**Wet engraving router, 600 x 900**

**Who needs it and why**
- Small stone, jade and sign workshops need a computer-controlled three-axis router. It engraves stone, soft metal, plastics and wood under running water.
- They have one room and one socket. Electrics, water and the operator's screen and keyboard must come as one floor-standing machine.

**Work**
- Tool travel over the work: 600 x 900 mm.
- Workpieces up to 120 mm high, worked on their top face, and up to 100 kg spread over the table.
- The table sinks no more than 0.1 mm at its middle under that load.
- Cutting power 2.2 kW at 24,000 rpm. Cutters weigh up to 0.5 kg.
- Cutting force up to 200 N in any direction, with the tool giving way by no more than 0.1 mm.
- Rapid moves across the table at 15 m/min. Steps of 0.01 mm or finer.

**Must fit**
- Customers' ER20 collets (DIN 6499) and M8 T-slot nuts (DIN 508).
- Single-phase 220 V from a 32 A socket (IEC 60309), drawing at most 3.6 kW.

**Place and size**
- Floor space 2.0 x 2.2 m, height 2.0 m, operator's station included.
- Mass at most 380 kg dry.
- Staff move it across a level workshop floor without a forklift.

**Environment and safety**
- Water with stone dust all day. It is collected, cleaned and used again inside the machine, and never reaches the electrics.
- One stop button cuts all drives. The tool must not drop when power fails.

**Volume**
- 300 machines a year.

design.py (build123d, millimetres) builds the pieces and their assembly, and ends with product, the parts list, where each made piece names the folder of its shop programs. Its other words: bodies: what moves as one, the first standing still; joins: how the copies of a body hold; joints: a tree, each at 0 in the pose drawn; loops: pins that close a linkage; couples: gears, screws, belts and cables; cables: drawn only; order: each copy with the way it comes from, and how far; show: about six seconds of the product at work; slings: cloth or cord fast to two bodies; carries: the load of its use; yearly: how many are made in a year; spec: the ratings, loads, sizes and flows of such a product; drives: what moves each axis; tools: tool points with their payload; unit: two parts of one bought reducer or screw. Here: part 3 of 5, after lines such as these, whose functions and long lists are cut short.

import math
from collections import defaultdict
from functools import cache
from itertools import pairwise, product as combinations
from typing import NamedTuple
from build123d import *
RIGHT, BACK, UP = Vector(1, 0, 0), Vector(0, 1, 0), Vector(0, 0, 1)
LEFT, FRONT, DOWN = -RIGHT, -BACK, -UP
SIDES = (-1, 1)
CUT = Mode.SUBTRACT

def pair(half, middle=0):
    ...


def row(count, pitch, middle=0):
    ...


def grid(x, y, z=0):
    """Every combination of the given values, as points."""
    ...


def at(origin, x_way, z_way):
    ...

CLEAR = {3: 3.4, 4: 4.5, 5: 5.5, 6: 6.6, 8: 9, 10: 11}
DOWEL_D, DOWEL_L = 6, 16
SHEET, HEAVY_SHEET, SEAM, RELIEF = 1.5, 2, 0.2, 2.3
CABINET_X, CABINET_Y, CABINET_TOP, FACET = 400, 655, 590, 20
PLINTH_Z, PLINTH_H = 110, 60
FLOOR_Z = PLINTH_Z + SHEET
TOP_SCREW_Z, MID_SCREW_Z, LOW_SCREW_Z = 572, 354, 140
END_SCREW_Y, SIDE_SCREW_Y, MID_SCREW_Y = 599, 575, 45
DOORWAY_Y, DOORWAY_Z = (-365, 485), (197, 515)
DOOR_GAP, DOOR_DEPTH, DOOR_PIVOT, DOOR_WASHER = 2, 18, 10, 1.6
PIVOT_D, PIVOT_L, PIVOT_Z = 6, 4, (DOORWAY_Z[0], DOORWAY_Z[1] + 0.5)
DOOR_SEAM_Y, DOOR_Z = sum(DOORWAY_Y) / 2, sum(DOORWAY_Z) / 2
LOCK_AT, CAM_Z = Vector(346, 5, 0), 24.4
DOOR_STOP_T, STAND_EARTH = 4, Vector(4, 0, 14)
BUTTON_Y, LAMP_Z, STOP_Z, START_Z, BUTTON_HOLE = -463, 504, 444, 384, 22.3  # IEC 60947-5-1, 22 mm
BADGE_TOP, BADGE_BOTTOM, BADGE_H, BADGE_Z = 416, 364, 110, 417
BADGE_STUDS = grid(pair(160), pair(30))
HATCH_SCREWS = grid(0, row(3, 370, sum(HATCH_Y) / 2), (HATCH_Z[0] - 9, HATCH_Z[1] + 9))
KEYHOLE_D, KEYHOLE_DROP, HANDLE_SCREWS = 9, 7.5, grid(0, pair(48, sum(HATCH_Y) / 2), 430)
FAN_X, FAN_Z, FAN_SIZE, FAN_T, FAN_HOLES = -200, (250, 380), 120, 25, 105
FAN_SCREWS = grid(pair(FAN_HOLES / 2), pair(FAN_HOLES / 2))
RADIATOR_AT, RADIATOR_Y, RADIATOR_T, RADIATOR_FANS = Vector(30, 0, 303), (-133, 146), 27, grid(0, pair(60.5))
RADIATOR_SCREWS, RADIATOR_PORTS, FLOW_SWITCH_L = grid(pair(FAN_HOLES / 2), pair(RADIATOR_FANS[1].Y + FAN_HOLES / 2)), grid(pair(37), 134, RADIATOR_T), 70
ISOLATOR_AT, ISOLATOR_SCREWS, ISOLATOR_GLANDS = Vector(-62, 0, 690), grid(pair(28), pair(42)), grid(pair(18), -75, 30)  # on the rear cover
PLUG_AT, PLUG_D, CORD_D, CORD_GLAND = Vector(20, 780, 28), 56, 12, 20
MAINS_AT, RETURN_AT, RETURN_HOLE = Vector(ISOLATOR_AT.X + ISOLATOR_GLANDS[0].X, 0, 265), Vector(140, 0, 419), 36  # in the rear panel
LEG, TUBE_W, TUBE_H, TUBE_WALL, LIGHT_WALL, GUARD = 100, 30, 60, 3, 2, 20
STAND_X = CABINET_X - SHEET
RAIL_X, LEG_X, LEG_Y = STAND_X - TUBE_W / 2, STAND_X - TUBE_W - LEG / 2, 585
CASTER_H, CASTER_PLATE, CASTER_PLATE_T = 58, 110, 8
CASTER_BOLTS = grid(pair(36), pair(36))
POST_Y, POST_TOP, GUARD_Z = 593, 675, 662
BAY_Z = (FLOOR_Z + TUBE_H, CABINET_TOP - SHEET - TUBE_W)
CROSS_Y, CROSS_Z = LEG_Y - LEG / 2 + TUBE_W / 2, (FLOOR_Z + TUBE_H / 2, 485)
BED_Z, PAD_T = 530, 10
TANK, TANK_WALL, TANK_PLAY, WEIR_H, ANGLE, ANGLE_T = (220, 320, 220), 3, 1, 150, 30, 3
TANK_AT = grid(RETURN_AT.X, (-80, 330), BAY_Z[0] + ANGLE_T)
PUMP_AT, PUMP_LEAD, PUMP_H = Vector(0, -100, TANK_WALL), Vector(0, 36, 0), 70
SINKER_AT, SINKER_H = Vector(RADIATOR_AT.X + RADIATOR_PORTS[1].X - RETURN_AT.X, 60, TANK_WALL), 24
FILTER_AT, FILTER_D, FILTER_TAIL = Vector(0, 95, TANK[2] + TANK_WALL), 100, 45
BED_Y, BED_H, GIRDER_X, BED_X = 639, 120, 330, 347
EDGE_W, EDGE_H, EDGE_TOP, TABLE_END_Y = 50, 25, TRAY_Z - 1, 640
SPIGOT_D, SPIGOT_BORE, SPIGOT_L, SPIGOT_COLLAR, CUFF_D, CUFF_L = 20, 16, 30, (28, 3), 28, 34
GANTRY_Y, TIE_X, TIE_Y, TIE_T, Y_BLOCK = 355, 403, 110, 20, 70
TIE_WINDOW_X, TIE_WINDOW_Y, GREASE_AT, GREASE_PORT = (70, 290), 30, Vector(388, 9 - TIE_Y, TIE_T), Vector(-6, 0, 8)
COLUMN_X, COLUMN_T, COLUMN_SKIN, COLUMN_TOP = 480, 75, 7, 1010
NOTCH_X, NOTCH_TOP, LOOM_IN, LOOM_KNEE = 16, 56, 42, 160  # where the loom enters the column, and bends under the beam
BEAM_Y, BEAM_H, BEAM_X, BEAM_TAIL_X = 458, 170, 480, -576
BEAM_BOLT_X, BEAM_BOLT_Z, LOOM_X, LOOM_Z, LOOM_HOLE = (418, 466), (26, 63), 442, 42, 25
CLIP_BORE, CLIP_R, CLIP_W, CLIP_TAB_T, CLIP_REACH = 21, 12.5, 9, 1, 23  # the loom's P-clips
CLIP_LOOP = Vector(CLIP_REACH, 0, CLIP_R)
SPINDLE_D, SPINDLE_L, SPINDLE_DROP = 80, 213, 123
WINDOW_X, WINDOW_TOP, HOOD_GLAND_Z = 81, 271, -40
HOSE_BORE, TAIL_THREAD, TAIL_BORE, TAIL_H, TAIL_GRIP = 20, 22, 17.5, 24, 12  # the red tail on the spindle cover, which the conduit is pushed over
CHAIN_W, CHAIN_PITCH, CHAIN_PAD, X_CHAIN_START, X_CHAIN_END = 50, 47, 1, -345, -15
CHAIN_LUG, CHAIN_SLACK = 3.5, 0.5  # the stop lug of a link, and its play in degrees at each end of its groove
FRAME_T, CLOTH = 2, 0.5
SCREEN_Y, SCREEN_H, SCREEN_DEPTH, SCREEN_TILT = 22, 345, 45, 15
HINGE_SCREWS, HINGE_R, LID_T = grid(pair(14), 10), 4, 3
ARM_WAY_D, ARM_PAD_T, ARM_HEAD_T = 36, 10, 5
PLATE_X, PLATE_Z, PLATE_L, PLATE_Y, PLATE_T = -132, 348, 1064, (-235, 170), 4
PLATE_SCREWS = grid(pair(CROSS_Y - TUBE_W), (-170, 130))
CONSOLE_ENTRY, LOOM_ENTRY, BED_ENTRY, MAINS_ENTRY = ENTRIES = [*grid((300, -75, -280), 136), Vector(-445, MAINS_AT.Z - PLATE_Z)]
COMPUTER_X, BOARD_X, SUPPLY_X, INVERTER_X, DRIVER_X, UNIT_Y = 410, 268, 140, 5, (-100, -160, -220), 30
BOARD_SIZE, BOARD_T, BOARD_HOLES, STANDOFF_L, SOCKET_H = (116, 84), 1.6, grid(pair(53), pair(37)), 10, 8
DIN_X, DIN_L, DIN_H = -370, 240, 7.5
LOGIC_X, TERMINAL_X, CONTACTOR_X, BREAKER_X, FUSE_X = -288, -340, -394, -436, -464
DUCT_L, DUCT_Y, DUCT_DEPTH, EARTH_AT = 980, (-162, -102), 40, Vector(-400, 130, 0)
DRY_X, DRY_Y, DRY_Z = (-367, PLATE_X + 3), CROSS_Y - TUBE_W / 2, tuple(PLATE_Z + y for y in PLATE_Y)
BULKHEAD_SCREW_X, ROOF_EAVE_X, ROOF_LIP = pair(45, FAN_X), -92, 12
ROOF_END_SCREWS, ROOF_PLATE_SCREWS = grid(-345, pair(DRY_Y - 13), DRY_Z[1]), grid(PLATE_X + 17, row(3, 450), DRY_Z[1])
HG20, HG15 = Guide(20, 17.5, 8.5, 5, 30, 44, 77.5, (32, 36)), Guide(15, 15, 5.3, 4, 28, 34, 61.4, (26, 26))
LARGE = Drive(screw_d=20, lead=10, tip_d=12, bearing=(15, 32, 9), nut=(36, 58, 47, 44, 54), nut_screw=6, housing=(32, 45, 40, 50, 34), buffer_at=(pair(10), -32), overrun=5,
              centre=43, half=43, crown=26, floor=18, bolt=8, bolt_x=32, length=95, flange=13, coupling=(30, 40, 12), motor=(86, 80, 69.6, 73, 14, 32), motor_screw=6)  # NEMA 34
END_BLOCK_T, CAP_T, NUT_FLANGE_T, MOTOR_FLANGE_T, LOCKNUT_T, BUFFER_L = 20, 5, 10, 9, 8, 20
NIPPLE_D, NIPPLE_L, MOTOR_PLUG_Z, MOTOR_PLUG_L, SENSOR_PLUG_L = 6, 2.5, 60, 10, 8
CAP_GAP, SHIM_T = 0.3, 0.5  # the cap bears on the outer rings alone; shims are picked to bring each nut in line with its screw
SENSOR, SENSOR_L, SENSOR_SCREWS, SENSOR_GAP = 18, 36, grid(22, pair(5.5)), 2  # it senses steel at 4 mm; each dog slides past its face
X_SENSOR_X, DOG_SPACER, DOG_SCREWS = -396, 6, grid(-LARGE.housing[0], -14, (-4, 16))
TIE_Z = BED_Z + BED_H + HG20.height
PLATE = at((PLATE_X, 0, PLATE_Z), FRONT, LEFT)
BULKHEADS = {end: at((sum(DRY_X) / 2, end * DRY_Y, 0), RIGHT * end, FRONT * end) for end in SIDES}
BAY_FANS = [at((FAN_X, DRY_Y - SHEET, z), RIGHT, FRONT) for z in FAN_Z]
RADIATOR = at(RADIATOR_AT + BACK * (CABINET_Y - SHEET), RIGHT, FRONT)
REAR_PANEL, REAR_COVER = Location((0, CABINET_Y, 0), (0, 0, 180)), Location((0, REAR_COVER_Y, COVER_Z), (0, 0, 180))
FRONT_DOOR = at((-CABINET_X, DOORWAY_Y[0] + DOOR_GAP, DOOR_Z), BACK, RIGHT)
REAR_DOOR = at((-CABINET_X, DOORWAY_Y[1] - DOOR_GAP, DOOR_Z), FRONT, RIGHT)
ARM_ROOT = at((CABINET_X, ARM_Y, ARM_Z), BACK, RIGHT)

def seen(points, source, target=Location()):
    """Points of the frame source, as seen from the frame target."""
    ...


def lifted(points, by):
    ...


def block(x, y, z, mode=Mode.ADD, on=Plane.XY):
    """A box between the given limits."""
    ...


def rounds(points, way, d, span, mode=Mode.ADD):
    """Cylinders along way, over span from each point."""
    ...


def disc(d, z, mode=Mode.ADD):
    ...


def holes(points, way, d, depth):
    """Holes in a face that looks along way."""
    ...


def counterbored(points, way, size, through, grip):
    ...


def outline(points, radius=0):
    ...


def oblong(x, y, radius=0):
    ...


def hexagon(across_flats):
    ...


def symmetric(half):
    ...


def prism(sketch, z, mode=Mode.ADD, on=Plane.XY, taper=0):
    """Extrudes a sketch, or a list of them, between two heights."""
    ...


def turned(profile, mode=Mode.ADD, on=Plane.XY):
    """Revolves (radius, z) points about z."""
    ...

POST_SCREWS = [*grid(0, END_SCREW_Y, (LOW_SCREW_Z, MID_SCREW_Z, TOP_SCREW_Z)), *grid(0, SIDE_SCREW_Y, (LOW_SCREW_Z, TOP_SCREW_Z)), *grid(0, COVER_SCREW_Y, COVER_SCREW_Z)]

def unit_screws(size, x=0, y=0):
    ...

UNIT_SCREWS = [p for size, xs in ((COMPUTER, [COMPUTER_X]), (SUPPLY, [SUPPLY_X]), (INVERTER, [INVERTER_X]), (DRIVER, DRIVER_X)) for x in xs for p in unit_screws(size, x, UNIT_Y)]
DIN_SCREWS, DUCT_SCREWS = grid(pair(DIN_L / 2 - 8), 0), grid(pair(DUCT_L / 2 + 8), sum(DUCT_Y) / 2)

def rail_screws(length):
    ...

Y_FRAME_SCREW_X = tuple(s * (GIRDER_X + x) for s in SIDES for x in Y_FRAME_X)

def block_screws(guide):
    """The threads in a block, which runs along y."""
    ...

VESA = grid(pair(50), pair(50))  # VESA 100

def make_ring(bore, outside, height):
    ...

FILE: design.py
@cache
def make_diamond_pin():
    r = DOWEL_D / 2
    with BuildPart() as pin:
        disc(DOWEL_D - 0.025, (0, DOWEL_L / 2))  # e7
        disc(DOWEL_D - 0.01, (DOWEL_L / 2, DOWEL_L))  # g6
        prism([outline([(s * 0.6, -r), (s * r, -r), (s * r, r), (s * 0.6, r), (s * 2.2, 0)]) for s in SIDES], (DOWEL_L / 2, DOWEL_L), CUT)
    return pin.part


def rail_section(guide, play=0):
    w, h = guide.rail_w / 2 + play, guide.rail_h
    return outline(symmetric([(w, 0), (w, 0.35 * h), (w - 2.5, 0.5 * h), (w - 2.5, 0.6 * h), (w, 0.75 * h), (w, h - 1), (w - 1, h + play)]))


@cache
def make_rail(guide, length):
    with BuildPart() as rail:
        prism(rail_section(guide), pair(length / 2), on=Plane.XZ)
        counterbored(grid(0, rail_screws(length), guide.rail_h), UP, guide.screw, guide.rail_h, guide.rail_h - guide.sink)
    return rail.part


@cache
def make_guide_block(guide):
    with BuildPart() as runner:
        block(pair(guide.block_w / 2), pair(guide.holes[1] / 2 + 7), (4.5, guide.height))
        block(pair(guide.block_w / 2 - 1), pair(guide.block_l / 2), (4.5, guide.height - 1.5))
        rounds([(0, guide.block_l / 2, guide.height - 6)], BACK, NIPPLE_D, (0, NIPPLE_L))
        prism(rail_section(guide, 0.03), pair(guide.block_l), CUT, Plane.XZ)
        holes(lifted(block_screws(guide), guide.height), UP, guide.screw, guide.thread)
    return runner.part


@cache
def make_ball_screw(d, end):
    journal, tail, thread_end, tip = d.bearing[0] / 2, end - d.bearing[2] - 4, d.spacer_end + LOCKNUT_T + 1, d.coupling_z - d.shaft_gap / 2
    with BuildPart() as screw:
        turned([(0, tail), (journal, tail), (journal, end - 1), (d.screw_d / 2, end - 1), (d.screw_d / 2, 0), (journal, 0), (journal, thread_end),
                (d.tip_d / 2, thread_end), (d.tip_d / 2, tip), (0, tip)])
    return screw.part


@cache
def make_ball_nut(d):
    body, rim, _, flats, length = d.nut
    with BuildPart() as nut:
        disc(rim, (-NUT_FLANGE_T, 0))
        block(pair(rim), pair(flats / 2), pair(length), Mode.INTERSECT)
        disc(body - 0.04, (0, length - NUT_FLANGE_T))
        rounds([(0, 0, -NUT_FLANGE_T / 2)], d.grease_way, NIPPLE_D, (0, rim / 2 + NIPPLE_L))
        disc(d.screw_d + 0.1, pair(length), CUT)
        holes(d.nut_screws(0), UP, CLEAR[d.nut_screw], NUT_FLANGE_T)
    return nut.part


@cache
def make_bearing_ring(d, inner):
    bore, outside, width = d.bearing
    race, play = bore / 2 + 2.6, 0 if inner else 0.04
    seat = bore / 2 if inner else outside / 2
    with BuildPart() as ring:
        turned([(seat, 0), (race + play, 0), (race + play, 2), (race + 2.5 + play, width / 2), (race + play, width - 2), (race + play, width), (seat, width)])
    return ring.part


def make_tail_bearing_ring(d, inner):
    bore, outside, width = d.bearing
    race = bore + 0.32 * (outside - bore)
    return make_ring(bore, race, width) if inner else make_ring(race + 0.6, outside, width)


@cache
def make_coupling(d):
    r, end, hub = (size / 2 for size in d.coupling)
    with BuildPart() as coupling:
        turned([(0, -end), (r, -end), (r, -hub), (r - 1, -hub), (r - 1, hub), (r, hub), (r, end), (0, end)])
        disc(d.tip_d, (-end, -hub), CUT)
        disc(d.motor[4], (hub, end), CUT)
        holes(grid(2 * r / 3, r, pair(end - 5)), BACK, 5, r - 2)
    return coupling.part


@cache
def make_motor(d):
    square, length, _, pilot, shaft, _ = d.motor
    with BuildPart() as case:
        prism(oblong(pair(square / 2), pair(square / 2), 4), (0, length))
        prism([oblong(pair(d.motor_screw + 1, 1.04 * p.X), pair(d.motor_screw + 1, 1.04 * p.Y), 3) for p in d.motor_screws(0)], (MOTOR_FLANGE_T, length), CUT)
        prism([oblong((p.X, 2 * p.X), (p.Y, 2 * p.Y)) for p in d.motor_screws(0)], (MOTOR_FLANGE_T, length), CUT)
        disc(pilot - 0.04, (-2, 0))
        rounds([(square / 2, 0, MOTOR_PLUG_Z)], RIGHT, 16, (0, MOTOR_PLUG_L))
        disc(shaft + 0.08, (-2, 72), CUT)
        disc(0.6 * square + 0.4, (13.9, 64.1), CUT)
        holes(d.motor_screws(0), DOWN, CLEAR[d.motor_screw], MOTOR_FLANGE_T)
    return case.part


@cache
def make_motor_rotor(d):
    with BuildPart() as rotor:
        disc(d.motor[4], (-d.motor[5], 71))
        disc(0.6 * d.motor[0], (14, 64))
    return rotor.part


@cache
def make_buffer():
    with BuildPart() as buffer:
        turned([(0, -7), (2, -7), (2, 0), (7.5, 0), (7.5, BUFFER_L - 2), (6, BUFFER_L), (0, BUFFER_L)])
    return buffer.part


@cache
def make_grease_point():
    with BuildPart() as elbow:
        block(pair(GREASE_PORT.X), pair(6), (0, 2 * GREASE_PORT.Z))
        disc(6, (-7, 0))
        rounds([(0, -6, GREASE_PORT.Z)], FRONT, NIPPLE_D, (0, NIPPLE_L))
    return elbow.part


@cache
def make_home_switch():
    with BuildPart() as switch:
        prism(oblong((0, SENSOR_L), pair(SENSOR / 2), 1.5), (0, SENSOR))
        rounds([(SENSOR_L, 0, SENSOR / 2)], RIGHT, 9, (0, SENSOR_PLUG_L))
        holes(SENSOR_SCREWS, DOWN, CLEAR[3], SENSOR)
    return switch.part


@cache
def make_way_bellows(half, low, high, fold, length, pleats):
    """Pleated along z, arching over a rail."""
    step = length / (2 * pleats)
    across = CLOTH * math.hypot(fold, step) / step  # the slanting cloth, measured square to the rail

    def section(k):
        w, top = half - fold * (k % 2), high - fold * (k % 2)
        points = [*symmetric([(w, low), (w, top)]), *symmetric([(across - w, low), (across - w, top - across)])]
        return Plane.XY.offset(k * step) * outline(points)

    with BuildPart() as bellows:
        loft([section(k) for k in range(2 * pleats + 1)], ruled=True, clean=False)
    return bellows.part


@cache
def make_flat_bellows(length, pleats):
    folds = [(length * k / (2 * pleats), 2 + 11 * (k % 2)) for k in range(2 * pleats + 1)]
    with BuildPart() as bellows:
        prism(outline([*folds, *((y, z + CLOTH) for y, z in reversed(folds))]), pair(WINDOW_X + 1), on=Plane.YZ)
    return bellows.part


@cache
def make_chain_link(chain, end):
    """Its outer cheeks snap over the pins of the link before it, whose lugs run in their grooves and stop the pair when it is straight
    and at the chain's radius. An end link has a foot in place of the cross bars."""
    r, pitch, outside = chain.height / 2, chain.pitch, CHAIN_W / 2
    lug_at = 2 * r / 3
    with BuildSketch() as groove:
        with BuildLine(mode=Mode.PRIVATE):
            arc = CenterArc((0, 0), lug_at, -chain.swing, chain.swing)
        SlotArc(arc, CHAIN_LUG + 2 * lug_at * math.radians(CHAIN_SLACK))
    with BuildPart() as link:
        for x, z in ((0, (outside - 2.9, outside)), (pitch, (outside - 6, outside - 3.1))):
            rounds([(x, 0, 0)], UP, chain.height, z)
            block((x, pitch / 2), pair(r), z)
        block(pair(2, pitch / 2), pair(r), (outside - 6, outside))
        rounds([(pitch, 0, 0)], UP, 0.6 * r, (outside - 4, outside))
        holes([(0, 0, outside)], UP, 0.6 * r + 0.2, 3)
        rounds([(pitch + lug_at, 0, 0)], UP, CHAIN_LUG, (outside - 4, outside - 1.5))
        prism(groove.sketch, (outside - 3, outside - 1.3), CUT)
        mirror(about=Plane.XY)
        if end:
            block(pair(7, pitch / 2), (-r - CHAIN_PAD, 3 - r), pair(outside - 6))
            holes(chain.end_screws(), FRONT, CLEAR[4], CHAIN_PAD + 3)
        else:
            prism([oblong(pair(pitch / 4, pitch / 2), (s * r, s * (r - 3))) for s in SIDES], pair(outside - 6))
    return link.part


SPINDLE_PLUG, SPINDLE_WATER = Vector(0, 10, SPINDLE_L), grid(pair(20), -12, SPINDLE_L)


@cache
def make_spindle():
    r = SPINDLE_D / 2 - 0.01
    with BuildPart() as body:
        turned([(12.55, 0), (24, 0), (37, 9), (37, 15), (r, 15), (r, SPINDLE_L - 1), (r - 1, SPINDLE_L), (0, SPINDLE_L), (0, 191), (12.55, 191),
                (12.55, 160.1), (20, 160.1), (20, 59.9), (12.55, 59.9)])
        rounds([SPINDLE_PLUG], UP, 22, (0, 42))
        rounds(SPINDLE_WATER, UP, 12, (0, 24))
    return body.part


@cache
def make_spindle_rotor():
    """ER20 nose, DIN 6499."""
    with BuildPart() as rotor:
        turned([(10, -28), (12.5, -28), (12.5, 60), (19.7, 60), (19.7, 160), (12.5, 160), (12.5, 190), (0, 190), (0, 2), (6.15, 2), (6.15, -0.5)])
    return rotor.part


@cache
def make_collet():
    with BuildPart() as collet:
        turned([(3, -32), (9.5, -32), (10.5, -31), (10, -28), (6.15, -0.5), (3, -0.5)])
    return collet.part


@cache
def make_collet_nut():
    with BuildPart() as nut:
        prism(hexagon(30), (-35, -16))
        turned([(0, -35), (7, -35), (7, -32), (12.5, -32), (12.5, -16), (0, -16)], CUT)
    return nut.part


TOOL_TIP, CUTTER_L = -59, 60


@cache
def make_cutter():
    """A half-round engraving point."""
    with BuildPart() as cutter:
        turned([(0, TOOL_TIP), (0.3, TOOL_TIP), (3, TOOL_TIP + 10), (3, TOOL_TIP + CUTTER_L), (0, TOOL_TIP + CUTTER_L)])
        block((0.1, 4), pair(4), (TOOL_TIP, TOOL_TIP + 13), CUT)
    return cutter.part


TAP_Z = -9
NOZZLE_PATH = [(0, 0, -15), (-7, -1, -28), (-30, -6, -43), (-58, -8, -62), (-64, -6, -86), (-44, 0, -103), (-19, 8, -119), (0, 18, -154)]


@cache
def make_coolant_nozzle():
    path = Edge.make_spline([Vector(p) for p in NOZZLE_PATH])
    with BuildPart() as nozzle:
        prism(hexagon(16), (-19, 0))
        disc(10, (0, 8))
        disc(5, (-19, 8), CUT)
        for a, b in pairwise(path @ (k / 16) for k in range(17)):
            length = (b - a).length
            turned([(2.4, 0), (5.5, 0), (7, 3), (7, 6), (4, length), (4, length + 2), (2.8, length + 2)], on=Plane(a, z_dir=b - a))
        rounds([(0, 0, TAP_Z)], BACK, 8.06, (-9, 5.1), CUT)
        rounds([(0, 0, TAP_Z)], BACK, 9.1, (3.9, 5.1), CUT)
    return nozzle.part


@cache
def make_nozzle_tap():
    with BuildPart() as tap:
        rounds([(0, 0, 0)], BACK, 8, (-10, 5))
        rounds([(0, 0, 0)], BACK, 9, (4, 5))
        block(pair(1.5), (-16, -9), pair(7))
        disc(4, pair(5), CUT)
    return tap.part


SOCKET_FLOOR = 6


@cache
def make_fitting(thread, across_flats, height, bore, socket=0):
    """A hose gland or push-in fitting, its thread toward -z."""
    with BuildPart() as fitting:
        prism(hexagon(across_flats), (0, 5))
        turned([(0, -8), (thread / 2, -8), (thread / 2, 4), (across_flats / 2 - 1, 4), (across_flats / 2 - 1, height - 4), (across_flats / 2 - 2.5, height), (0, height)])
        disc(bore, (-8, height), CUT)
        if socket:
            disc(socket, (SOCKET_FLOOR, height), CUT)
    return fitting.part


@cache
def make_conduit_tail():
    """Its thread toward -z; the conduit snaps over its barb, down to the shoulder."""
    r, tail, top = TAIL_THREAD / 2, HOSE_BORE / 2, TAIL_H + TAIL_GRIP
    with BuildPart() as fitting:
        prism(hexagon(24), (0, 4))
        turned([(0, -8), (r, -8), (r, 4), (tail + 0.5, TAIL_H), (tail, TAIL_H), (tail, top - 5), (tail + 0.6, top - 5), (tail - 0.3, top), (0, top)])
        disc(TAIL_BORE, (-8, top), CUT)
    return fitting.part


@cache
def make_grommet(hole, bore, t=SHEET, lip=2.5):
    r = hole / 2
    with BuildPart() as grommet:
        turned([(bore / 2, -2.5), (r + 2.5, -2.5), (r + 2.5, 0), (r, 0), (r, t), (r + lip, t), (r + lip, t + 2.5), (bore / 2, t + 2.5)])
    return grommet.part


@cache
def make_edge_grommet():
    with BuildPart() as strip:
        block(pair(NOTCH_X + 3), (29, NOTCH_TOP + 3), (-1.5, SHEET + 1.5))
        block(pair(NOTCH_X + 3), (29, NOTCH_TOP + 3), (0, SHEET), CUT)
        prism(oblong(pair(NOTCH_X), (29, NOTCH_TOP), 3), (0, SHEET))
        prism(oblong(pair(NOTCH_X - 1.5), (0, NOTCH_TOP - 1.5), 1.5), pair(5), CUT)
    return strip.part


@cache
def make_loom_clamp():
    """The loom runs along z; the foot lies toward -x."""
    foot = LOOM_X - COLUMN_X + COLUMN_SKIN
    with BuildPart() as clip:
        block((foot, foot + 3), pair(14), pair(14))
        block((foot, 0), pair(4), pair(4))
        disc(26, pair(4))
        disc(21, pair(4), CUT)
    return clip.part


@cache
def make_loom_clip():
    """One holds the loom down under the table's joist, the other back from the X screw. The loom runs along y; the screw is at the origin."""
    with BuildPart() as clip:
        block((0, CLIP_REACH), pair(CLIP_W / 2), (0, CLIP_TAB_T))
        disc(CLIP_W, (0, CLIP_TAB_T))
        rounds([CLIP_LOOP], BACK, 2 * CLIP_R, pair(CLIP_W / 2))
        rounds([CLIP_LOOP], BACK, CLIP_BORE, pair(CLIP_W / 2), CUT)
        disc(CLEAR[4], (0, CLIP_TAB_T), CUT)
    return clip.part


@cache
def make_mains_plug():
    """IEC 60309, 2P+E, 32 A."""
    with BuildPart() as mains_plug:
        turned([(0, 0), (12, 0), (14, 22), (22, 40), (PLUG_D / 2, 82), (PLUG_D / 2, 140), (25, 140), (25, 98), (0, 98)])
        rounds([(BACK * 12.5).rotate(Axis.Z, 120 * k) for k in range(3)], UP, 6, (97, 136))
    return mains_plug.part


@cache
def make_main_switch():
    with BuildPart() as switch:
        prism(oblong(pair(42), pair(56), 6), (0, 66))
        disc(56, (66, 72))
        prism(oblong(pair(6), pair(26), 4), (72, 90))
        rounds(ISOLATOR_GLANDS, BACK, 24, (0, 20))
        holes(ISOLATOR_SCREWS, DOWN, 4, 9)
    return switch.part


@cache
def make_hatch_handle():
    with BuildPart() as handle:
        rounds(HANDLE_SCREWS, RIGHT, 10, (0, 30))
        rounds([sum(HANDLE_SCREWS, Vector()) / 2 + RIGHT * 30], BACK, 12, pair(62))
        holes(HANDLE_SCREWS, LEFT, 4, 10)
    return handle.part


@cache
def make_tool_setter():
    with BuildPart() as setter:
        turned([(0, 0), (15, 0), (15, 5), (12, 5), (12, 14), (11, 15), (0, 15)])
    return setter.part


WHEEL_AT = Vector(0, 18, -CASTER_H + 22)

@cache
def make_caster():
    with BuildPart() as fork:
        prism(oblong(pair(46), pair(46), 8), (-4, 0))
        disc(62, (-11, -4))
        prism(outline([(-28, -10), (36, -10), (36, -46), (28, -50), (-12, -50), (-28, -40)], 3), pair(27), on=Plane.YZ)
        block(pair(23), pair(50), (-60, -13), CUT)
        prism(outline([(30, -10), (62, -10), (76, -38), (73.5, -39.5), (60, -13), (30, -13)]), pair(23), on=Plane.YZ)  # brake pedal
        rounds([WHEEL_AT], RIGHT, 10, pair(29))
        holes(CASTER_BOLTS, UP, CLEAR[6], 4)
    return fork.part


@cache
def make_caster_wheel():
    with BuildPart() as wheel:
        rounds([WHEEL_AT], RIGHT, 44, pair(22.9))
        rounds([WHEEL_AT], RIGHT, 10.1, pair(23), CUT)
    return wheel.part


@cache
def make_panel_device(*head):
    """A 22 mm lamp or button; head is its outline above the panel."""
    with BuildPart() as device:
        turned([(0, -42), (10, -42), (10, -14), (11, -14), (11, 0), *head, (0, head[-1][1])])
    return device.part


@cache
def make_lock_case():
    with BuildPart() as case:
        prism(oblong(pair(13), (-58, 15), 8), (-3, 0))
        disc(22, (0, 20))
        disc(12.1, (-3, 20), CUT)
        disc(15.1, (9.9, 13.1), CUT)
    return case.part


@cache
def make_lock_handle():
    with BuildPart() as handle:
        prism(oblong(pair(8), (-52, 9), 6), (-8, -3.2))
        disc(12, (-4, CAM_Z))
        disc(15, (10, 13))
        block(pair(4), pair(4), (CAM_Z, CAM_Z + 2.8))
        holes([(0, 0, CAM_Z + 3)], UP, 4, 10)
    return handle.part


@cache
def make_lock_cam():
    with BuildPart() as cam:
        prism(oblong((-10, 62), pair(9), 6), (CAM_Z, CAM_Z + 4))
        chamfer(cam.edges().group_by(Axis.Z)[0], 1.5)
        block(pair(4.03), pair(4.03), (CAM_Z, CAM_Z + 3), CUT)
        disc(CLEAR[4], (CAM_Z, CAM_Z + 4), CUT)
    return cam.part


@cache
def make_hinge_leaf(fixed):
    """The fixed leaf has the outer knuckles and the pin."""
    s, axis = 1 if fixed else -1, [(0, 0, HINGE_R + 1)]
    with BuildPart() as leaf:
        prism(oblong(pair(23), (s * 5, s * 17), 3), (0, 4))
        for span in ((-23, -10), (10, 23)) if fixed else (pair(9.9),):
            rounds(axis, RIGHT, 2 * HINGE_R, span)
            block(span, (s, s * 8), (0.5, 4))
        rounds(axis, RIGHT, 3 if fixed else 3.1, pair(23), Mode.ADD if fixed else CUT)
        holes([(p.X, s * p.Y, 0) for p in HINGE_SCREWS], DOWN, CLEAR[3], 4)
    return leaf.part


MONITOR_Y, KEYBOARD_Y, KEYBOARD_DEPTH = (-162, 146), -104, 116


@cache
def make_monitor():
    with BuildPart() as monitor:
        prism(oblong(pair(232), MONITOR_Y, 5), (2.5, 24))
        prism(oblong(pair(130), pair(90), 10), (24, SCREEN_DEPTH - SHEET))
        holes(lifted(VESA, SCREEN_DEPTH - SHEET), UP, 4, 9)
    return monitor.part


@cache
def make_keyboard():
    with BuildPart() as keyboard:
        prism(oblong(pair(150), pair(KEYBOARD_DEPTH / 2), 6), (0, 14))
        with Locations(grid(row(15, 19), row(5, 19), 16)):
            Box(16, 16, 4)
    return keyboard.part


@cache
def make_cased_unit(size):
    """A driver, supply, inverter or computer: mounting lugs, case, cooling ribs and a terminal strip."""
    w, h, depth, poles = size
    with BuildPart() as unit:
        block(pair(w / 2), pair(h / 2 + 14), (0, 2))
        block(pair(w / 2), pair(h / 2), (0, depth - 10))
        prism([oblong(pair(1.5, x), (-h / 2 + 10, h / 2 - 10)) for x in row(int(w // 12) - 2, 10, -8)], (depth - 14, depth), CUT)
        block((w / 2 - 16, w / 2 - 4), pair(poles * 4 + 2), (depth - 10, depth))
        holes(grid(w / 2 - 10, row(poles, 8), depth), UP, 4.5, 3)
        holes(unit_screws(size), DOWN, CLEAR[4], 2)
    return unit.part


@cache
def make_din_rail():
    """Top-hat rail 35 x 7.5, IEC 60715."""
    with BuildPart() as rail:
        prism(outline(symmetric([(13.5, 0), (13.5, DIN_H - 1), (17.5, DIN_H - 1), (17.5, DIN_H), (12.5, DIN_H), (12.5, 1)])), pair(DIN_L / 2), on=Plane.YZ)
        holes(DIN_SCREWS, DOWN, CLEAR[4], 1)
    return rail.part


@cache
def make_rail_module(w, h, depth, poles):
    with BuildPart() as module:
        block(pair(w / 2), pair(h / 2), (3, depth - 16))
        block(pair(w / 2), pair(22.5), (3, depth))
        block(pair(w / 2), pair(17.5), (3, DIN_H), CUT)
        holes(grid(row(poles, w / poles), pair(h / 2 - 8), depth - 16), UP, 5.5, 6)
    return module.part


@cache
def make_wire_duct():
    with BuildPart() as duct:
        block(pair(DUCT_L / 2), DUCT_Y, (0, DUCT_DEPTH))
        block(pair(DUCT_L / 2), (DUCT_Y[0] + 2, DUCT_Y[1] - 2), (2, DUCT_DEPTH), CUT)
        block(pair(DUCT_L / 2 + 16), DUCT_Y, (0, 2))
        prism([oblong(pair(3, x), DUCT_Y) for x in row(31, 30)], (10, DUCT_DEPTH), CUT)
        prism([oblong(pair(4.5, p.X), pair(CLEAR[4] / 2, p.Y), 2) for p in DUCT_SCREWS], (0, 2), CUT)
    return duct.part


@cache
def make_fan():
    with BuildPart() as fan:
        prism(oblong(pair(FAN_SIZE / 2), pair(FAN_SIZE / 2), 6), (0, FAN_T))
        disc(FAN_SIZE - 5, (0, FAN_T), CUT)
        disc(44, (2, FAN_T))
        prism([oblong(pair(59), pair(2.5)), oblong(pair(2.5), pair(59))], (FAN_T - 3, FAN_T))
        with Locations((0, 0, 11)), PolarLocations(37, 7):
            Box(36, 22, 1.5, rotation=(40, 0, 0))
        holes(FAN_SCREWS, DOWN, CLEAR[4], FAN_T)
    return fan.part


RADIATOR_FAN_SCREWS = [middle + p for middle in RADIATOR_FANS for p in FAN_SCREWS]


@cache
def make_radiator():
    with BuildPart() as radiator:
        prism(oblong(pair(FAN_SIZE / 2), RADIATOR_Y, 5), (0, RADIATOR_T))
        prism([oblong(pair(3.5, x), pair(FAN_SIZE - 2)) for x in row(10, 9.5)], (0, RADIATOR_T), CUT)
        holes(RADIATOR_SCREWS, DOWN, 4, 9)
        holes(lifted(RADIATOR_FAN_SCREWS, RADIATOR_T), UP, 4, 9)
        holes(RADIATOR_PORTS, UP, 10, 12)
    return radiator.part


@cache
def make_flow_switch():
    with BuildPart() as switch:
        turned([(2, -8), (5, -8), (5, 0), (11, 0), (11, FLOW_SWITCH_L - 15), (6, FLOW_SWITCH_L - 15), (6, FLOW_SWITCH_L), (2, FLOW_SWITCH_L)])
    return switch.part


def tank_plan(inset):
    return oblong(pair(TANK[0] / 2 - inset), pair(TANK[1] / 2 - inset), 20 - inset)


@cache
def make_tank():
    """What comes back settles behind a weir, and clear water flows over to the pump."""
    with BuildPart() as tank:
        prism(tank_plan(0), (0, TANK[2]))
        prism(tank_plan(TANK_WALL), (TANK_WALL, TANK[2]), CUT)
        block(pair(TANK[0] / 2), pair(TANK_WALL / 2), (0, WEIR_H))
    return tank.part


@cache
def make_tank_lid(for_filter):
    top, (inlet, d) = TANK[2] + TANK_WALL, (FILTER_AT, FILTER_D + 1) if for_filter else (SINKER_AT, 8)
    with BuildPart() as lid:
        prism(tank_plan(-TANK_WALL), (top - 12, top))
        prism(tank_plan(-0.5), (top - 12, TANK[2]), CUT)
        holes(grid(PUMP_AT.X, (PUMP_AT.Y, PUMP_AT.Y + PUMP_LEAD.Y), top), UP, 8, TANK_WALL)
        holes([(inlet.X, inlet.Y, top)], UP, d, TANK_WALL)
    return lid.part


@cache
def make_chip_filter():
    """A mesh bag on a cap with a hose tail."""
    r, tail = FILTER_D / 2, [(0, 0, RETURN_AT.Z - TANK_AT[1].Z - FILTER_AT.Z)]
    with BuildPart() as bag:
        turned([(0, -170), (r - 10, -170), (r, -150), (r, 0), (r + 6, 0), (r + 6, 4), (15, 4), (15, 35), (0, 35)])
        rounds(tail, BACK, SPIGOT_D, (0, FILTER_TAIL))
        turned([(0, -169), (r - 11, -169), (r - 1, -150), (r - 1, 1), (12, 1), (12, 32), (0, 32)], CUT)
        rounds(tail, BACK, SPIGOT_BORE, (0, FILTER_TAIL), CUT)
    return bag.part


@cache
def make_drain_strainer():
    """Its peg keeps it over the drain."""
    with BuildPart() as strainer:
        turned([(0, -20), (2, -20), (2, 7), (38, 7), (48.5, 0), (50.3, 0), (38.5, 8), (0, 8)])
        with PolarLocations(44, 36):
            Box(16, 2, 20, mode=CUT)
    return strainer.part


@cache
def make_sinker():
    """Keeps the end of the return tube under water."""
    with BuildPart() as sinker:
        turned([(0, 0), (14, 0), (14, 14), (5, SINKER_H), (2, SINKER_H), (2, 5), (0, 5)])
        rounds([(0, 0, 9)], RIGHT, 5, pair(15), CUT)
    return sinker.part


@cache
def make_pump():
    with BuildPart() as pump:
        prism(oblong(pair(32), (-25, 70), 14), (0, PUMP_H))
        disc(12, (PUMP_H, PUMP_H + 20))
        disc(4, (PUMP_H - 30, PUMP_H + 20), CUT)
        holes([(0, -25, PUMP_H - 35)], FRONT, 24, 30)
    return pump.part


# ---------------------------------------------------------------- places, bodies and joins, in the order of assembly

places, bodies, joins, screw_kinds = defaultdict(list), defaultdict(list, frame=[]), [], {}
TURNED = Rot(0, 180, 0)


def along(frame, way):
    return (frame * Pos(way)).position - frame.position


def copies(piece, body, where):
    """Names further copies of a piece, and books them to a body."""
    where = where if isinstance(where, list) else [where]
    names = [f"{piece}-{len(places[piece]) + k + 1}" for k in range(len(where))]
    places[piece] += where
    bodies[body] += names
    return names


def put(names, way, travel=80):
    return {"put": names, "from": way, "travel": travel}


def fit(piece, body, where, way, travel=80):
    return put(copies(piece, body, where), way, travel)


def aside(name, steps, way, travel):
    """A sub-assembly that is built on the bench and then goes in whole."""
    return [{"group": name, "steps": steps}, put([f"@{name}"], way, travel)]


def spots(frame, points, way):
    return [frame * Plane(Vector(p), z_dir=way).location for p in points]


def screws(head, size, length, body, frame, points, way, grip=0):
    """Screws whose heads bear grip above the points. Standard cap screws, and all screws that travel, are set with thread lock."""
    piece = f"{head} screw M{size}x{length}" + (", thread lock" if head == "Cap" or body != "frame" else "")
    screw_kinds[piece] = f"{'ISO4762' if head == 'Cap' else 'ISO7380'} M{size}x{length}"
    return fit(piece, body, spots(frame, [Vector(p) + way * grip for p in points], way), along(frame, way), length + 12)


def join(kind, these, those):
    these, those = ([names] if isinstance(names, str) else names for names in (these, those))
    joins.extend([a, b, kind] for a in these for b in those)


def dowels(host, body, frame, points, way):
    """Each two points take a round pin and a diamond pin, which is relieved toward the round one."""
    feet = [p - way * (DOWEL_L / 2) for p in points]
    steps = [
        fit("Dowel", body, spots(frame, feet[::2], way), along(frame, way), DOWEL_L),
        fit("Diamond pin", body, [frame * at(b, b - a, way) for a, b in zip(feet[::2], feet[1::2])], along(frame, way), DOWEL_L),
    ]
    join("press", steps[0]["put"], host)
    join("glue", steps[1]["put"], host)  # retaining compound
    return steps


def pin_pair(hosts, body, frame, points, way):
    """A round pin in one piece and a diamond pin in the other, which leaves their distance free."""
    steps = dowels([], body, frame, points, way)
    for kind, step, host in zip(("press", "glue"), steps, hosts):
        join(kind, step["put"], host)
    return steps


def block_pins(host, body, frame, points):
    step = fit("Dowel", body, spots(frame, lifted(points, DOWEL_L / 2), DOWN), along(frame, DOWN), DOWEL_L)
    join("press", step["put"], host)
    return step


def packing(size, body, frame, points, way, side, travel=25):
    """Washers that are slid in from the side between a cover and its seat."""
    return fit(f"Packing washer M{size}", body, spots(frame, points, way), side, travel)


def rivet_nuts(size, host, points, way):
    step = fit(f"Rivet nut M{size}", "frame", spots(Location(), points, way), way, 20)
    join("crimp", step["put"], host)  # upset in the wall by a rivet tool
    return step


def clinch_nuts(size, host, body, frame, points, way):
    step = fit(f"Clinch nut M{size}", body, spots(frame, points, way), along(frame, way), 8)
    join("press", step["put"], host)
    return step


def earth_point(body, place, on_stud=False):
    out = along(place, UP)
    fastener = fit("Nut M4", body, place * Pos(0, 0, 1.5), out, 20) if on_stud else screws("Button", 4, 8, body, place, [(0, 0, 0)], UP, 1.5)
    return [fit("Toothed washer", body, place, out, 20), fit("Earth lug", body, place * Pos(0, 0, 0.5), out, 20), fastener]


def numbered(piece, *numbers):
    return [f"{piece}-{n}" for n in numbers]


DOOR_PIVOTS = [(door * Pos(DOOR_PIVOT, 0, DOOR_PIVOT)).position for door in (FRONT_DOOR, REAR_DOOR)]
DOOR_STOP = Pos(DOOR_DEPTH + SHEET - CABINET_X, DOOR_SEAM_Y, BAY_Z[0])
STAND_BOND = DOOR_STOP * at(STAND_EARTH, BACK, RIGHT)


def door_pivots(z, turn=Location()):
    return [Pos(p.X, p.Y, z) * turn for p in DOOR_PIVOTS]


def build_stand():
    corners = grid(SIDES, SIDES)
    for n in (1, 2, 3, 4):
        side, end = (n + 1) // 2, 2 - n % 2
        join("weld", f"Leg-{n}", [f"Caster plate-{n}", f"Bed pad-{n}", f"Corner post-{n}", *numbered("Cross rail", 2 * end - 1, 2 * end)])
        join("weld", f"Corner post-{n}", [f"Bottom rail-{side}", f"Top rail-{side}", f"Guard rail-{side}"])
        join("weld", f"Cross rail-{n}", f"Plate post-{side}")
    join("weld", "Door stop-1", ["Bottom rail-1", "Top rail-1"])
    join("weld", "Arm pad-1", ["Bottom rail-2", "Top rail-2"])
    join("weld", numbered("Lower hinge block", 1, 2), "Bottom rail-1")
    join("weld", numbered("Upper hinge block", 1, 2), "Top rail-1")
    join("weld", numbered("Tank bearer", 1, 2), numbered("Cross rail", 1, 3) + numbered("Tank stop", 1, 2, 3, 4))
    lengthwise = lambda x, z: [at((s * x, 0, z), RIGHT, FRONT) for s in SIDES]
    return [
        fit("Leg", "frame", [Pos(c.X * LEG_X, c.Y * LEG_Y, CASTER_H + CASTER_PLATE_T) for c in corners], UP),
        fit("Cross rail", "frame", [at(p, (0, p.Y, 0), RIGHT) for p in grid(0, pair(CROSS_Y), CROSS_Z)], BACK, 120),
        fit("Caster plate", "frame", [Pos(c.X * LEG_X, c.Y * LEG_Y, CASTER_H) for c in corners], DOWN),
        fit("Bed pad", "frame", [at((c.X * LEG_X, c.Y * LEG_Y, BED_Z - PAD_T / 2), RIGHT * c.X, UP * c.X * c.Y) for c in corners], UP),
        fit("Corner post", "frame", [at((c.X * RAIL_X, c.Y * POST_Y, FLOOR_Z), RIGHT * c.Y, UP) for c in corners], UP, 450),
        fit("Plate post", "frame", [Pos(PLATE_X + PLATE_T + TUBE_W / 2, s * (CROSS_Y - TUBE_W), PLATE_Z) for s in SIDES], UP, 400),
        fit("Bottom rail", "frame", lengthwise(RAIL_X, CROSS_Z[0]), UP, 600),
        fit("Top rail", "frame", lengthwise(RAIL_X, BAY_Z[1] + TUBE_W / 2), UP, 150),
        fit("Guard rail", "frame", lengthwise(STAND_X - TUBE_W + GUARD / 2 + 2, GUARD_Z), UP),
        fit("Tank bearer", "frame", [at((RETURN_AT.X + s * (TANK[0] / 2 + TANK_PLAY + ANGLE_T), 0, BAY_Z[0]), LEFT * s, BACK * s) for s in SIDES], UP),
        fit("Tank stop", "frame", [Pos(tank + BACK * y) for tank in TANK_AT for y in pair(TANK[1] / 2 + TANK_PLAY + ANGLE_T / 2)], UP),
        fit("Door stop", "frame", DOOR_STOP, LEFT),
        fit("Arm pad", "frame", ARM_ROOT * Pos(0, 0, -SHEET - ARM_PAD_T), RIGHT),
        fit("Lower hinge block", "frame", door_pivots(BAY_Z[0]), LEFT),
        fit("Upper hinge block", "frame", door_pivots(BAY_Z[1], TURNED), LEFT),
        *(rivet_nuts(5, f"Corner post-{n}", [(c.X * STAND_X, c.Y * p.Y, p.Z) for p in POST_SCREWS], RIGHT * c.X) for n, c in enumerate(corners, 1)),
        *(rivet_nuts(5, f"{rail} rail-{n}", [(s * STAND_X, MID_SCREW_Y, z)], RIGHT * s) for rail, z in (("Bottom", LOW_SCREW_Z), ("Top", TOP_SCREW_Z)) for n, s in enumerate(SIDES, 1)),
        *(rivet_nuts(5, f"Plate post-{n}", seen(lifted(two, -PLATE_T), PLATE), LEFT) for n, two in ((1, PLATE_SCREWS[2:]), (2, PLATE_SCREWS[:2]))),
        *(rivet_nuts(5, f"Cross rail-{n}", grid(BULKHEAD_SCREW_X, p.Y * DRY_Y, p.Z), FRONT * p.Y) for n, p in enumerate(grid(0, SIDES, CROSS_Z), 1)),
        *earth_point("frame", STAND_BOND),
    ]


def build_bulkhead(name, end):
    frame, inward, fans = BULKHEADS[end], FRONT * end, BAY_FANS if end > 0 else []
    steps = [fit(name, "frame", frame, inward), clinch_nuts(4, f"{name}-1", "frame", Location(), lifted([ROOF_END_SCREWS[end > 0]], -SHEET), DOWN)]
    for fan in fans:
        steps += [
            fit("Fan", "frame", fan, inward),
            screws("Button", 4, 35, "frame", fan, FAN_SCREWS, DOWN, SHEET),
            fit("Lock nut M4", "frame", spots(fan, lifted(FAN_SCREWS, FAN_T), UP), inward),
        ]
    fixings = screws("Button", 5, 16, "frame", Location(), grid(BULKHEAD_SCREW_X, end * DRY_Y, CROSS_Z), inward, SHEET)
    return [*aside(name.lower(), steps, inward, 100), put(fixings["put"], inward, 150)]


def build_electrics():
    unit, board = lambda x, z=0: PLATE * Pos(x, UNIT_Y, z), PLATE * Pos(BOARD_X, UNIT_Y, STANDOFF_L - PLATE_T)
    join("press", numbered("Standoff", 1, 2, 3, 4), "Electrical plate-1")
    join("clamp", ["Logic supply-1", "Terminal block-1", "Contactor-1", "Breaker-1", "Control breaker-1"], "Mounting rail-1")
    steps = [
        fit("Electrical plate", "frame", PLATE, LEFT),
        fit("Standoff", "frame", spots(unit(BOARD_X, -PLATE_T), BOARD_HOLES, UP), RIGHT, 20),
        fit("Cable entry", "frame", spots(PLATE, ENTRIES, DOWN), LEFT),
        fit("Interface board", "frame", board, LEFT),
        screws("Button", 3, 6, "frame", board, BOARD_HOLES, UP, BOARD_T),
        fit("Computer", "frame", unit(COMPUTER_X), LEFT),
        fit("Motor supply", "frame", unit(SUPPLY_X), LEFT),
        fit("Inverter", "frame", unit(INVERTER_X), LEFT),
        fit("Stepper driver", "frame", [unit(x) for x in DRIVER_X], LEFT),
        fit("Wire duct", "frame", PLATE, LEFT),
        screws("Button", 4, 8, "frame", PLATE, UNIT_SCREWS + DUCT_SCREWS, UP, 2),
        fit("Mounting rail", "frame", unit(DIN_X), LEFT),
        screws("Button", 4, 8, "frame", unit(DIN_X), DIN_SCREWS, UP, 1),
        *earth_point("frame", PLATE * Pos(EARTH_AT)),
        *(fit(piece, "frame", unit(x), LEFT, 120)
          for piece, x in (("Logic supply", LOGIC_X), ("Terminal block", TERMINAL_X), ("Contactor", CONTACTOR_X), ("Breaker", BREAKER_X), ("Control breaker", FUSE_X))),
    ]
    return [
        *build_bulkhead("Front bulkhead", -1),
        *build_bulkhead("Rear bulkhead", 1),
        *aside("electrics", steps, UP, 580),
        screws("Button", 5, 16, "frame", PLATE, PLATE_SCREWS, UP),
        fit("Drip roof", "frame", Pos(0, 0, DRY_Z[1]), UP, 180),
        screws("Button", 4, 8, "frame", Location(), ROOF_END_SCREWS + ROOF_PLATE_SCREWS, UP, SHEET),
    ]


LOCK = FRONT_DOOR * Pos(LOCK_AT)
FLOW_SWITCH, RADIATOR_OUTLET = (RADIATOR * Pos(p) for p in RADIATOR_PORTS)


def build_tanks():
    water, coolant = tanks = [Pos(p) for p in TANK_AT]
    side = Pos(CABINET_X, 0, 0)
    for n, lid in ((1, "Water tank lid-1"), (2, "Coolant tank lid-1")):
        join("rests", f"Tank-{n}", numbered("Tank bearer", 1, 2))
        join("rests", [f"Pump-{n}", lid], f"Tank-{n}")
    join("rests", "Return sinker-1", "Tank-1")
    join("rests", "Chip filter-1", "Coolant tank lid-1")
    hatch = [
        fit("Tank hatch", "frame", side, RIGHT),
        fit("Hatch handle", "frame", side * Pos(SHEET, 0, 0), RIGHT),
        screws("Button", 4, 8, "frame", side, HANDLE_SCREWS, LEFT),
    ]
    return [
        fit("Tank", "frame", tanks, UP, 600),
        fit("Pump", "frame", [tank * Pos(PUMP_AT) for tank in tanks], UP, 600),
        fit("Return sinker", "frame", water * Pos(SINKER_AT), UP, 600),
        fit("Water tank lid", "frame", water, UP, 400),
        fit("Coolant tank lid", "frame", coolant, UP, 400),
        fit("Chip filter", "frame", coolant * Pos(FILTER_AT), UP, 500),
        *aside("hatch", hatch, RIGHT, 80),
        screws("Button", 4, 8, "frame", side, HATCH_SCREWS, RIGHT, SHEET),
    ]


def build_cabinet():
    world, badge = Location(), at((0, -CABINET_Y - HEAVY_SHEET, BADGE_Z), LEFT, BACK)
    buttons, rear = grid(-CABINET_X, BUTTON_Y, (LAMP_Z, STOP_Z, START_Z)), Pos(0, CABINET_Y, 0)
    join("press", numbered("Badge stud", 1, 2, 3, 4), "Badge plate-1")
    front_door = [
        fit("Front door", "front door", FRONT_DOOR, LEFT),
        put(copies("Lock case", "front door", LOCK) + copies("Lock handle", "lock", LOCK), LEFT),
        fit("Ring nut M22", "front door", LOCK * Pos(0, 0, SHEET), RIGHT),
    ]
    left_wall = [
        fit("Left panel", "frame", Pos(-CABINET_X, 0, 0), LEFT),
        *(fit(piece, "frame", place, LEFT) for piece, place in zip(("Power lamp", "Emergency stop button", "Start button"), spots(world, buttons, LEFT))),
        fit("Ring nut M22", "frame", spots(Pos(SHEET, 0, 0), buttons, RIGHT), RIGHT),
    ]
    front_wall = [
        fit("Badge plate", "frame", badge, FRONT),
        fit("Badge stud", "frame", spots(badge, BADGE_STUDS, UP), FRONT),
        fit("Front panel", "frame", Pos(0, -CABINET_Y, 0), BACK),
        fit("Nut M4", "frame", spots(badge, lifted(BADGE_STUDS, HEAVY_SHEET + SHEET), UP), BACK),
    ]
    rear_wall = [
        fit("Rear panel", "frame", REAR_PANEL, BACK),
        fit("Radiator", "frame", RADIATOR, FRONT),
        screws("Button", 4, 8, "frame", RADIATOR, RADIATOR_SCREWS, DOWN, SHEET),
        fit("Flow switch", "frame", FLOW_SWITCH, FRONT),
        fit("Coolant fitting", "frame", RADIATOR_OUTLET, FRONT),
        fit("Fan", "frame", [RADIATOR * Pos(p) for p in lifted(RADIATOR_FANS, RADIATOR_T)], FRONT),
        screws("Button", 4, 30, "frame", RADIATOR, RADIATOR_FAN_SCREWS, UP, RADIATOR_T + FAN_T),
        fit("Mains gland", "frame", spots(rear, [MAINS_AT], BACK), BACK),
        fit("Ring nut M20", "frame", spots(rear, [MAINS_AT + FRONT * SHEET], FRONT), FRONT),
        fit("Drain grommet", "frame", spots(rear, [RETURN_AT], FRONT), BACK),
    ]
    panel_screws = lambda s: [*grid(s * (CABINET_X + SHEET), (*pair(END_SCREW_Y), *pair(SIDE_SCREW_Y), MID_SCREW_Y), LOW_SCREW_Z),
                              *grid(s * CABINET_X, (*pair(END_SCREW_Y), *pair(SIDE_SCREW_Y), MID_SCREW_Y), TOP_SCREW_Z), *grid(s * CABINET_X, pair(END_SCREW_Y), MID_SCREW_Z)]
    casters = [Location(p, (0, 0, 90)) for p in grid(pair(LEG_X), pair(LEG_Y), CASTER_H)]
    return [
        *aside("left wall", left_wall, LEFT, 100),
        fit("Rear door", "rear door", REAR_DOOR, LEFT),
        *aside("front door", front_door, LEFT, 60),
        fit("Door washer", "frame", door_pivots(DOORWAY_Z[0]) + door_pivots(DOORWAY_Z[1] - DOOR_WASHER), LEFT),
        {"put": copies("Door pivot, thread lock", "frame", door_pivots(PIVOT_Z[0] + PIVOT_L)), "path": [UP * 20, RIGHT * 70]},
        {"put": copies("Door pivot, thread lock", "frame", door_pivots(PIVOT_Z[1] - PIVOT_L, TURNED)), "path": [DOWN * 20, RIGHT * 70]},
        fit("Lock cam", "lock", LOCK, RIGHT, 20),
        screws("Button", 4, 8, "lock", LOCK, [(0, 0, CAM_Z)], UP, 4),
        *aside("right wall", [fit("Right panel", "frame", Pos(CABINET_X, 0, 0), RIGHT), clinch_nuts(4, "Right panel-1", "frame", Pos(STAND_X, 0, 0), HATCH_SCREWS, LEFT)], RIGHT, 100),
        *aside("front wall", front_wall, FRONT, 100),
        *aside("rear wall", rear_wall, BACK, 100),
        fit("Plinth", "frame", Pos(0, 0, PLINTH_Z), DOWN, 130),
        *(screws("Button", 5, 16, "frame", world, panel_screws(s), RIGHT * s) for s in SIDES),
        *(put(copies("Caster", "frame", caster) + copies("Caster wheel", "frame", caster), DOWN) for caster in casters),
        *(screws("Button", 6, 12, "frame", caster, CASTER_BOLTS, DOWN, 4) for caster in casters),
        fit("Mains plug", "frame", spots(world, [PLUG_AT], RIGHT), BACK),
        *build_tanks(),
    ]


def build_guides(axis, guide, length, frames, block_at, fixed, moving):
    """Two rails, each along the y of its frame, with their screws and blocks. The blocks' grease nipples look away from each other."""
    runner = "Guide block" if guide is HG20 else "Z guide block"
    return [
        fit(f"{axis} rail", fixed, frames, along(frames[0], UP)),
        *(screws("Cap", guide.screw, 16, fixed, frame, grid(0, rail_screws(length)), UP, guide.rail_h - guide.sink) for frame in frames),
        *(fit(runner, moving, [frame * Location((0, y, 0), (0, 0, turn)) for frame in frames], along(frames[0], BACK), length / 2 - y + guide.block_l)
          for y, turn in zip(block_at, (180, 0))),
    ]


def build_dog(axis, body, housing):
    """The X dog stands on spacers, so that a key reaches the screws of its switch past the ball screw."""
    off, length = (DOG_SPACER, 16) if axis == "X" else (0, 8)
    out = along(housing, LEFT)
    spacers = [fit("Dog spacer", body, spots(housing, DOG_SCREWS, LEFT), out)] if off else []
    return [*spacers, fit(f"{axis} dog", body, housing * Pos(-off, 0, 0), out), screws("Button", 4, length, body, housing, DOG_SCREWS, LEFT, off + HEAVY_SHEET)]


drive_parts = {}


def build_drive(axis, d, frame, nut_at, end_at, host, fixed, moving):
    named = lambda piece: piece if d is LARGE else f"Z {piece.lower()}"
    on, out, turning, face = lambda z: frame * Pos(0, 0, z), along(frame, UP), f"{axis} screw", nut_at - d.housing[3] / 2
    screw, nut = copies(f"{axis} ball screw", turning, frame), copies(named("Ball nut"), moving, on(face))
    case, rotor = copies(named("Stepper motor"), fixed, on(d.length)), copies(named("Stepper rotor"), turning, on(d.length))
    bracket, support = copies(named("Motor bracket"), fixed, frame), copies(named("End support"), fixed, on(end_at))
    coupling = copies(named("Coupling"), turning, on(d.coupling_z))
    bearing = lambda kind, z: copies(named(f"{kind} bearing inner"), turning, on(z)) + copies(named(f"{kind} bearing outer"), fixed, on(z))
    thrust, tail = [bearing("Thrust", d.bearing[2]), bearing("Thrust", 0)], bearing("Tail", end_at - d.bearing[2] - 1)
    buffers = [fit("Buffer", moving, spots(on(nut_at), d.buffers(s), UP * s), out * s, 30) for s in SIDES]
    join("press", [thrust[0][0], thrust[1][0], tail[0]], screw)
    join("clamp", coupling, screw + rotor)
    drive_parts[axis] = {"screw": screw + nut, "motor": case + rotor}
    fixed_end = [
        put(bracket, out),
        *(put(rings, -out) for rings in thrust),
        fit(named("Bearing cap"), fixed, frame, -out),
        screws("Cap", 4, 12, fixed, frame, d.cap_screws(0), DOWN, CAP_T),
    ]
    steps = [
        put(screw + nut, out),
        fit(named("Nut housing"), moving, on(nut_at), out, 100 - nut_at),
        screws("Button" if d is LARGE else "Cap", d.nut_screw, 20, moving, frame, d.nut_screws(face), DOWN, NUT_FLANGE_T),  # low heads leave the buffer its stroke
        *buffers,
        *(build_dog(axis, moving, on(nut_at)) if d is LARGE else []),
        *aside(f"{axis} fixed end", fixed_end, out, 80),
        fit(named("Bearing spacer"), turning, on(2 * d.bearing[2]), out),
        fit(named("Locknut"), turning, on(d.spacer_end), out),
        put(coupling, out),
        put(case + rotor, out),
        screws("Cap", d.motor_screw, 20 if d is LARGE else 16, fixed, frame, d.motor_screws(d.length), UP, MOTOR_FLANGE_T),
        put(tail, -out),
        put(support, -out),
    ]
    return [
        *dowels(host, fixed, frame, d.bracket_dowels() + lifted(d.end_dowels(), end_at), BACK),
        *aside(f"{axis} drive", steps, along(frame, BACK), 150),
        screws("Cap", d.bolt, 30 if d is LARGE else 20, fixed, frame, d.bracket_bolts(-d.centre) + lifted(d.end_bolts(-d.centre), end_at), BACK, d.floor),
        fit("Nut shim", moving, spots(on(nut_at), d.housing_screws(-SHIM_T), BACK), along(frame, BACK), 20),
    ]


def link_bodies(axis, chain, fixed, moving):
    return [fixed, *(f"{axis} link {n}" for n in range(1, chain.links - 1)), moving]


def chain_end(axis, chain, place, body, length):
    return [fit(f"{axis} chain end", body, place, along(place, BACK), 40), screws("Cap", 4, length, body, place, chain.end_screws(), BACK, CHAIN_PAD + 3)]


def chain_links(axis, chain, frame):
    """The links between the two ends, which the chain's maker snaps together."""
    links = list(zip(link_bodies(axis, chain, None, None), chain.places(frame)))[1:-1]
    return [{"put": copies(f"{axis} chain link", body, place), "in_place": "opened"} for body, place in links]  # the chain is bought ready snapped together


def y_frames(y, level, body, way):
    """A bellows frame over each rail, screwed to the face at y that looks along way."""
    frames = [at((s * GIRDER_X, y + way.Y * FRAME_T / 2, BED_Z + BED_H), RIGHT * s, FRONT * s) for s in SIDES]
    points = grid(Y_FRAME_SCREW_X, y, BED_Z + BED_H + level)
    steps = [fit("Y bellows frame", body, frame, RIGHT * s if body == "frame" else UP, 150) for s, frame in zip(SIDES, frames)]
    return [*steps, screws("Button", 4, 12, body, Location(), points, way, FRAME_T)]


FRONT_BELLOWS, REAR_BELLOWS = (FRAME_T - TABLE_END_Y, GANTRY_Y - TIE_Y - FRAME_T), (GANTRY_Y + TIE_Y + FRAME_T, TABLE_END_Y - FRAME_T)


LOOM_SLANT = Vector(-LOOM_X, GANTRY_Y, TIE_Z + TIE_T + LOOM_IN), Vector(-LOOM_X, BEAM_Y - LOOM_Z, COLUMN_TOP - LOOM_KNEE)
LOOM_CLAMP = at(LOOM_SLANT[0] * 0.35 + LOOM_SLANT[1] * 0.65, RIGHT, LOOM_SLANT[1] - LOOM_SLANT[0])


def loom_clip(place):
    return [fit("Loom clip", "gantry", place, along(place, UP)), screws("Button", 4, 8, "gantry", place, [(0, 0, 0)], UP, CLIP_TAB_T)]
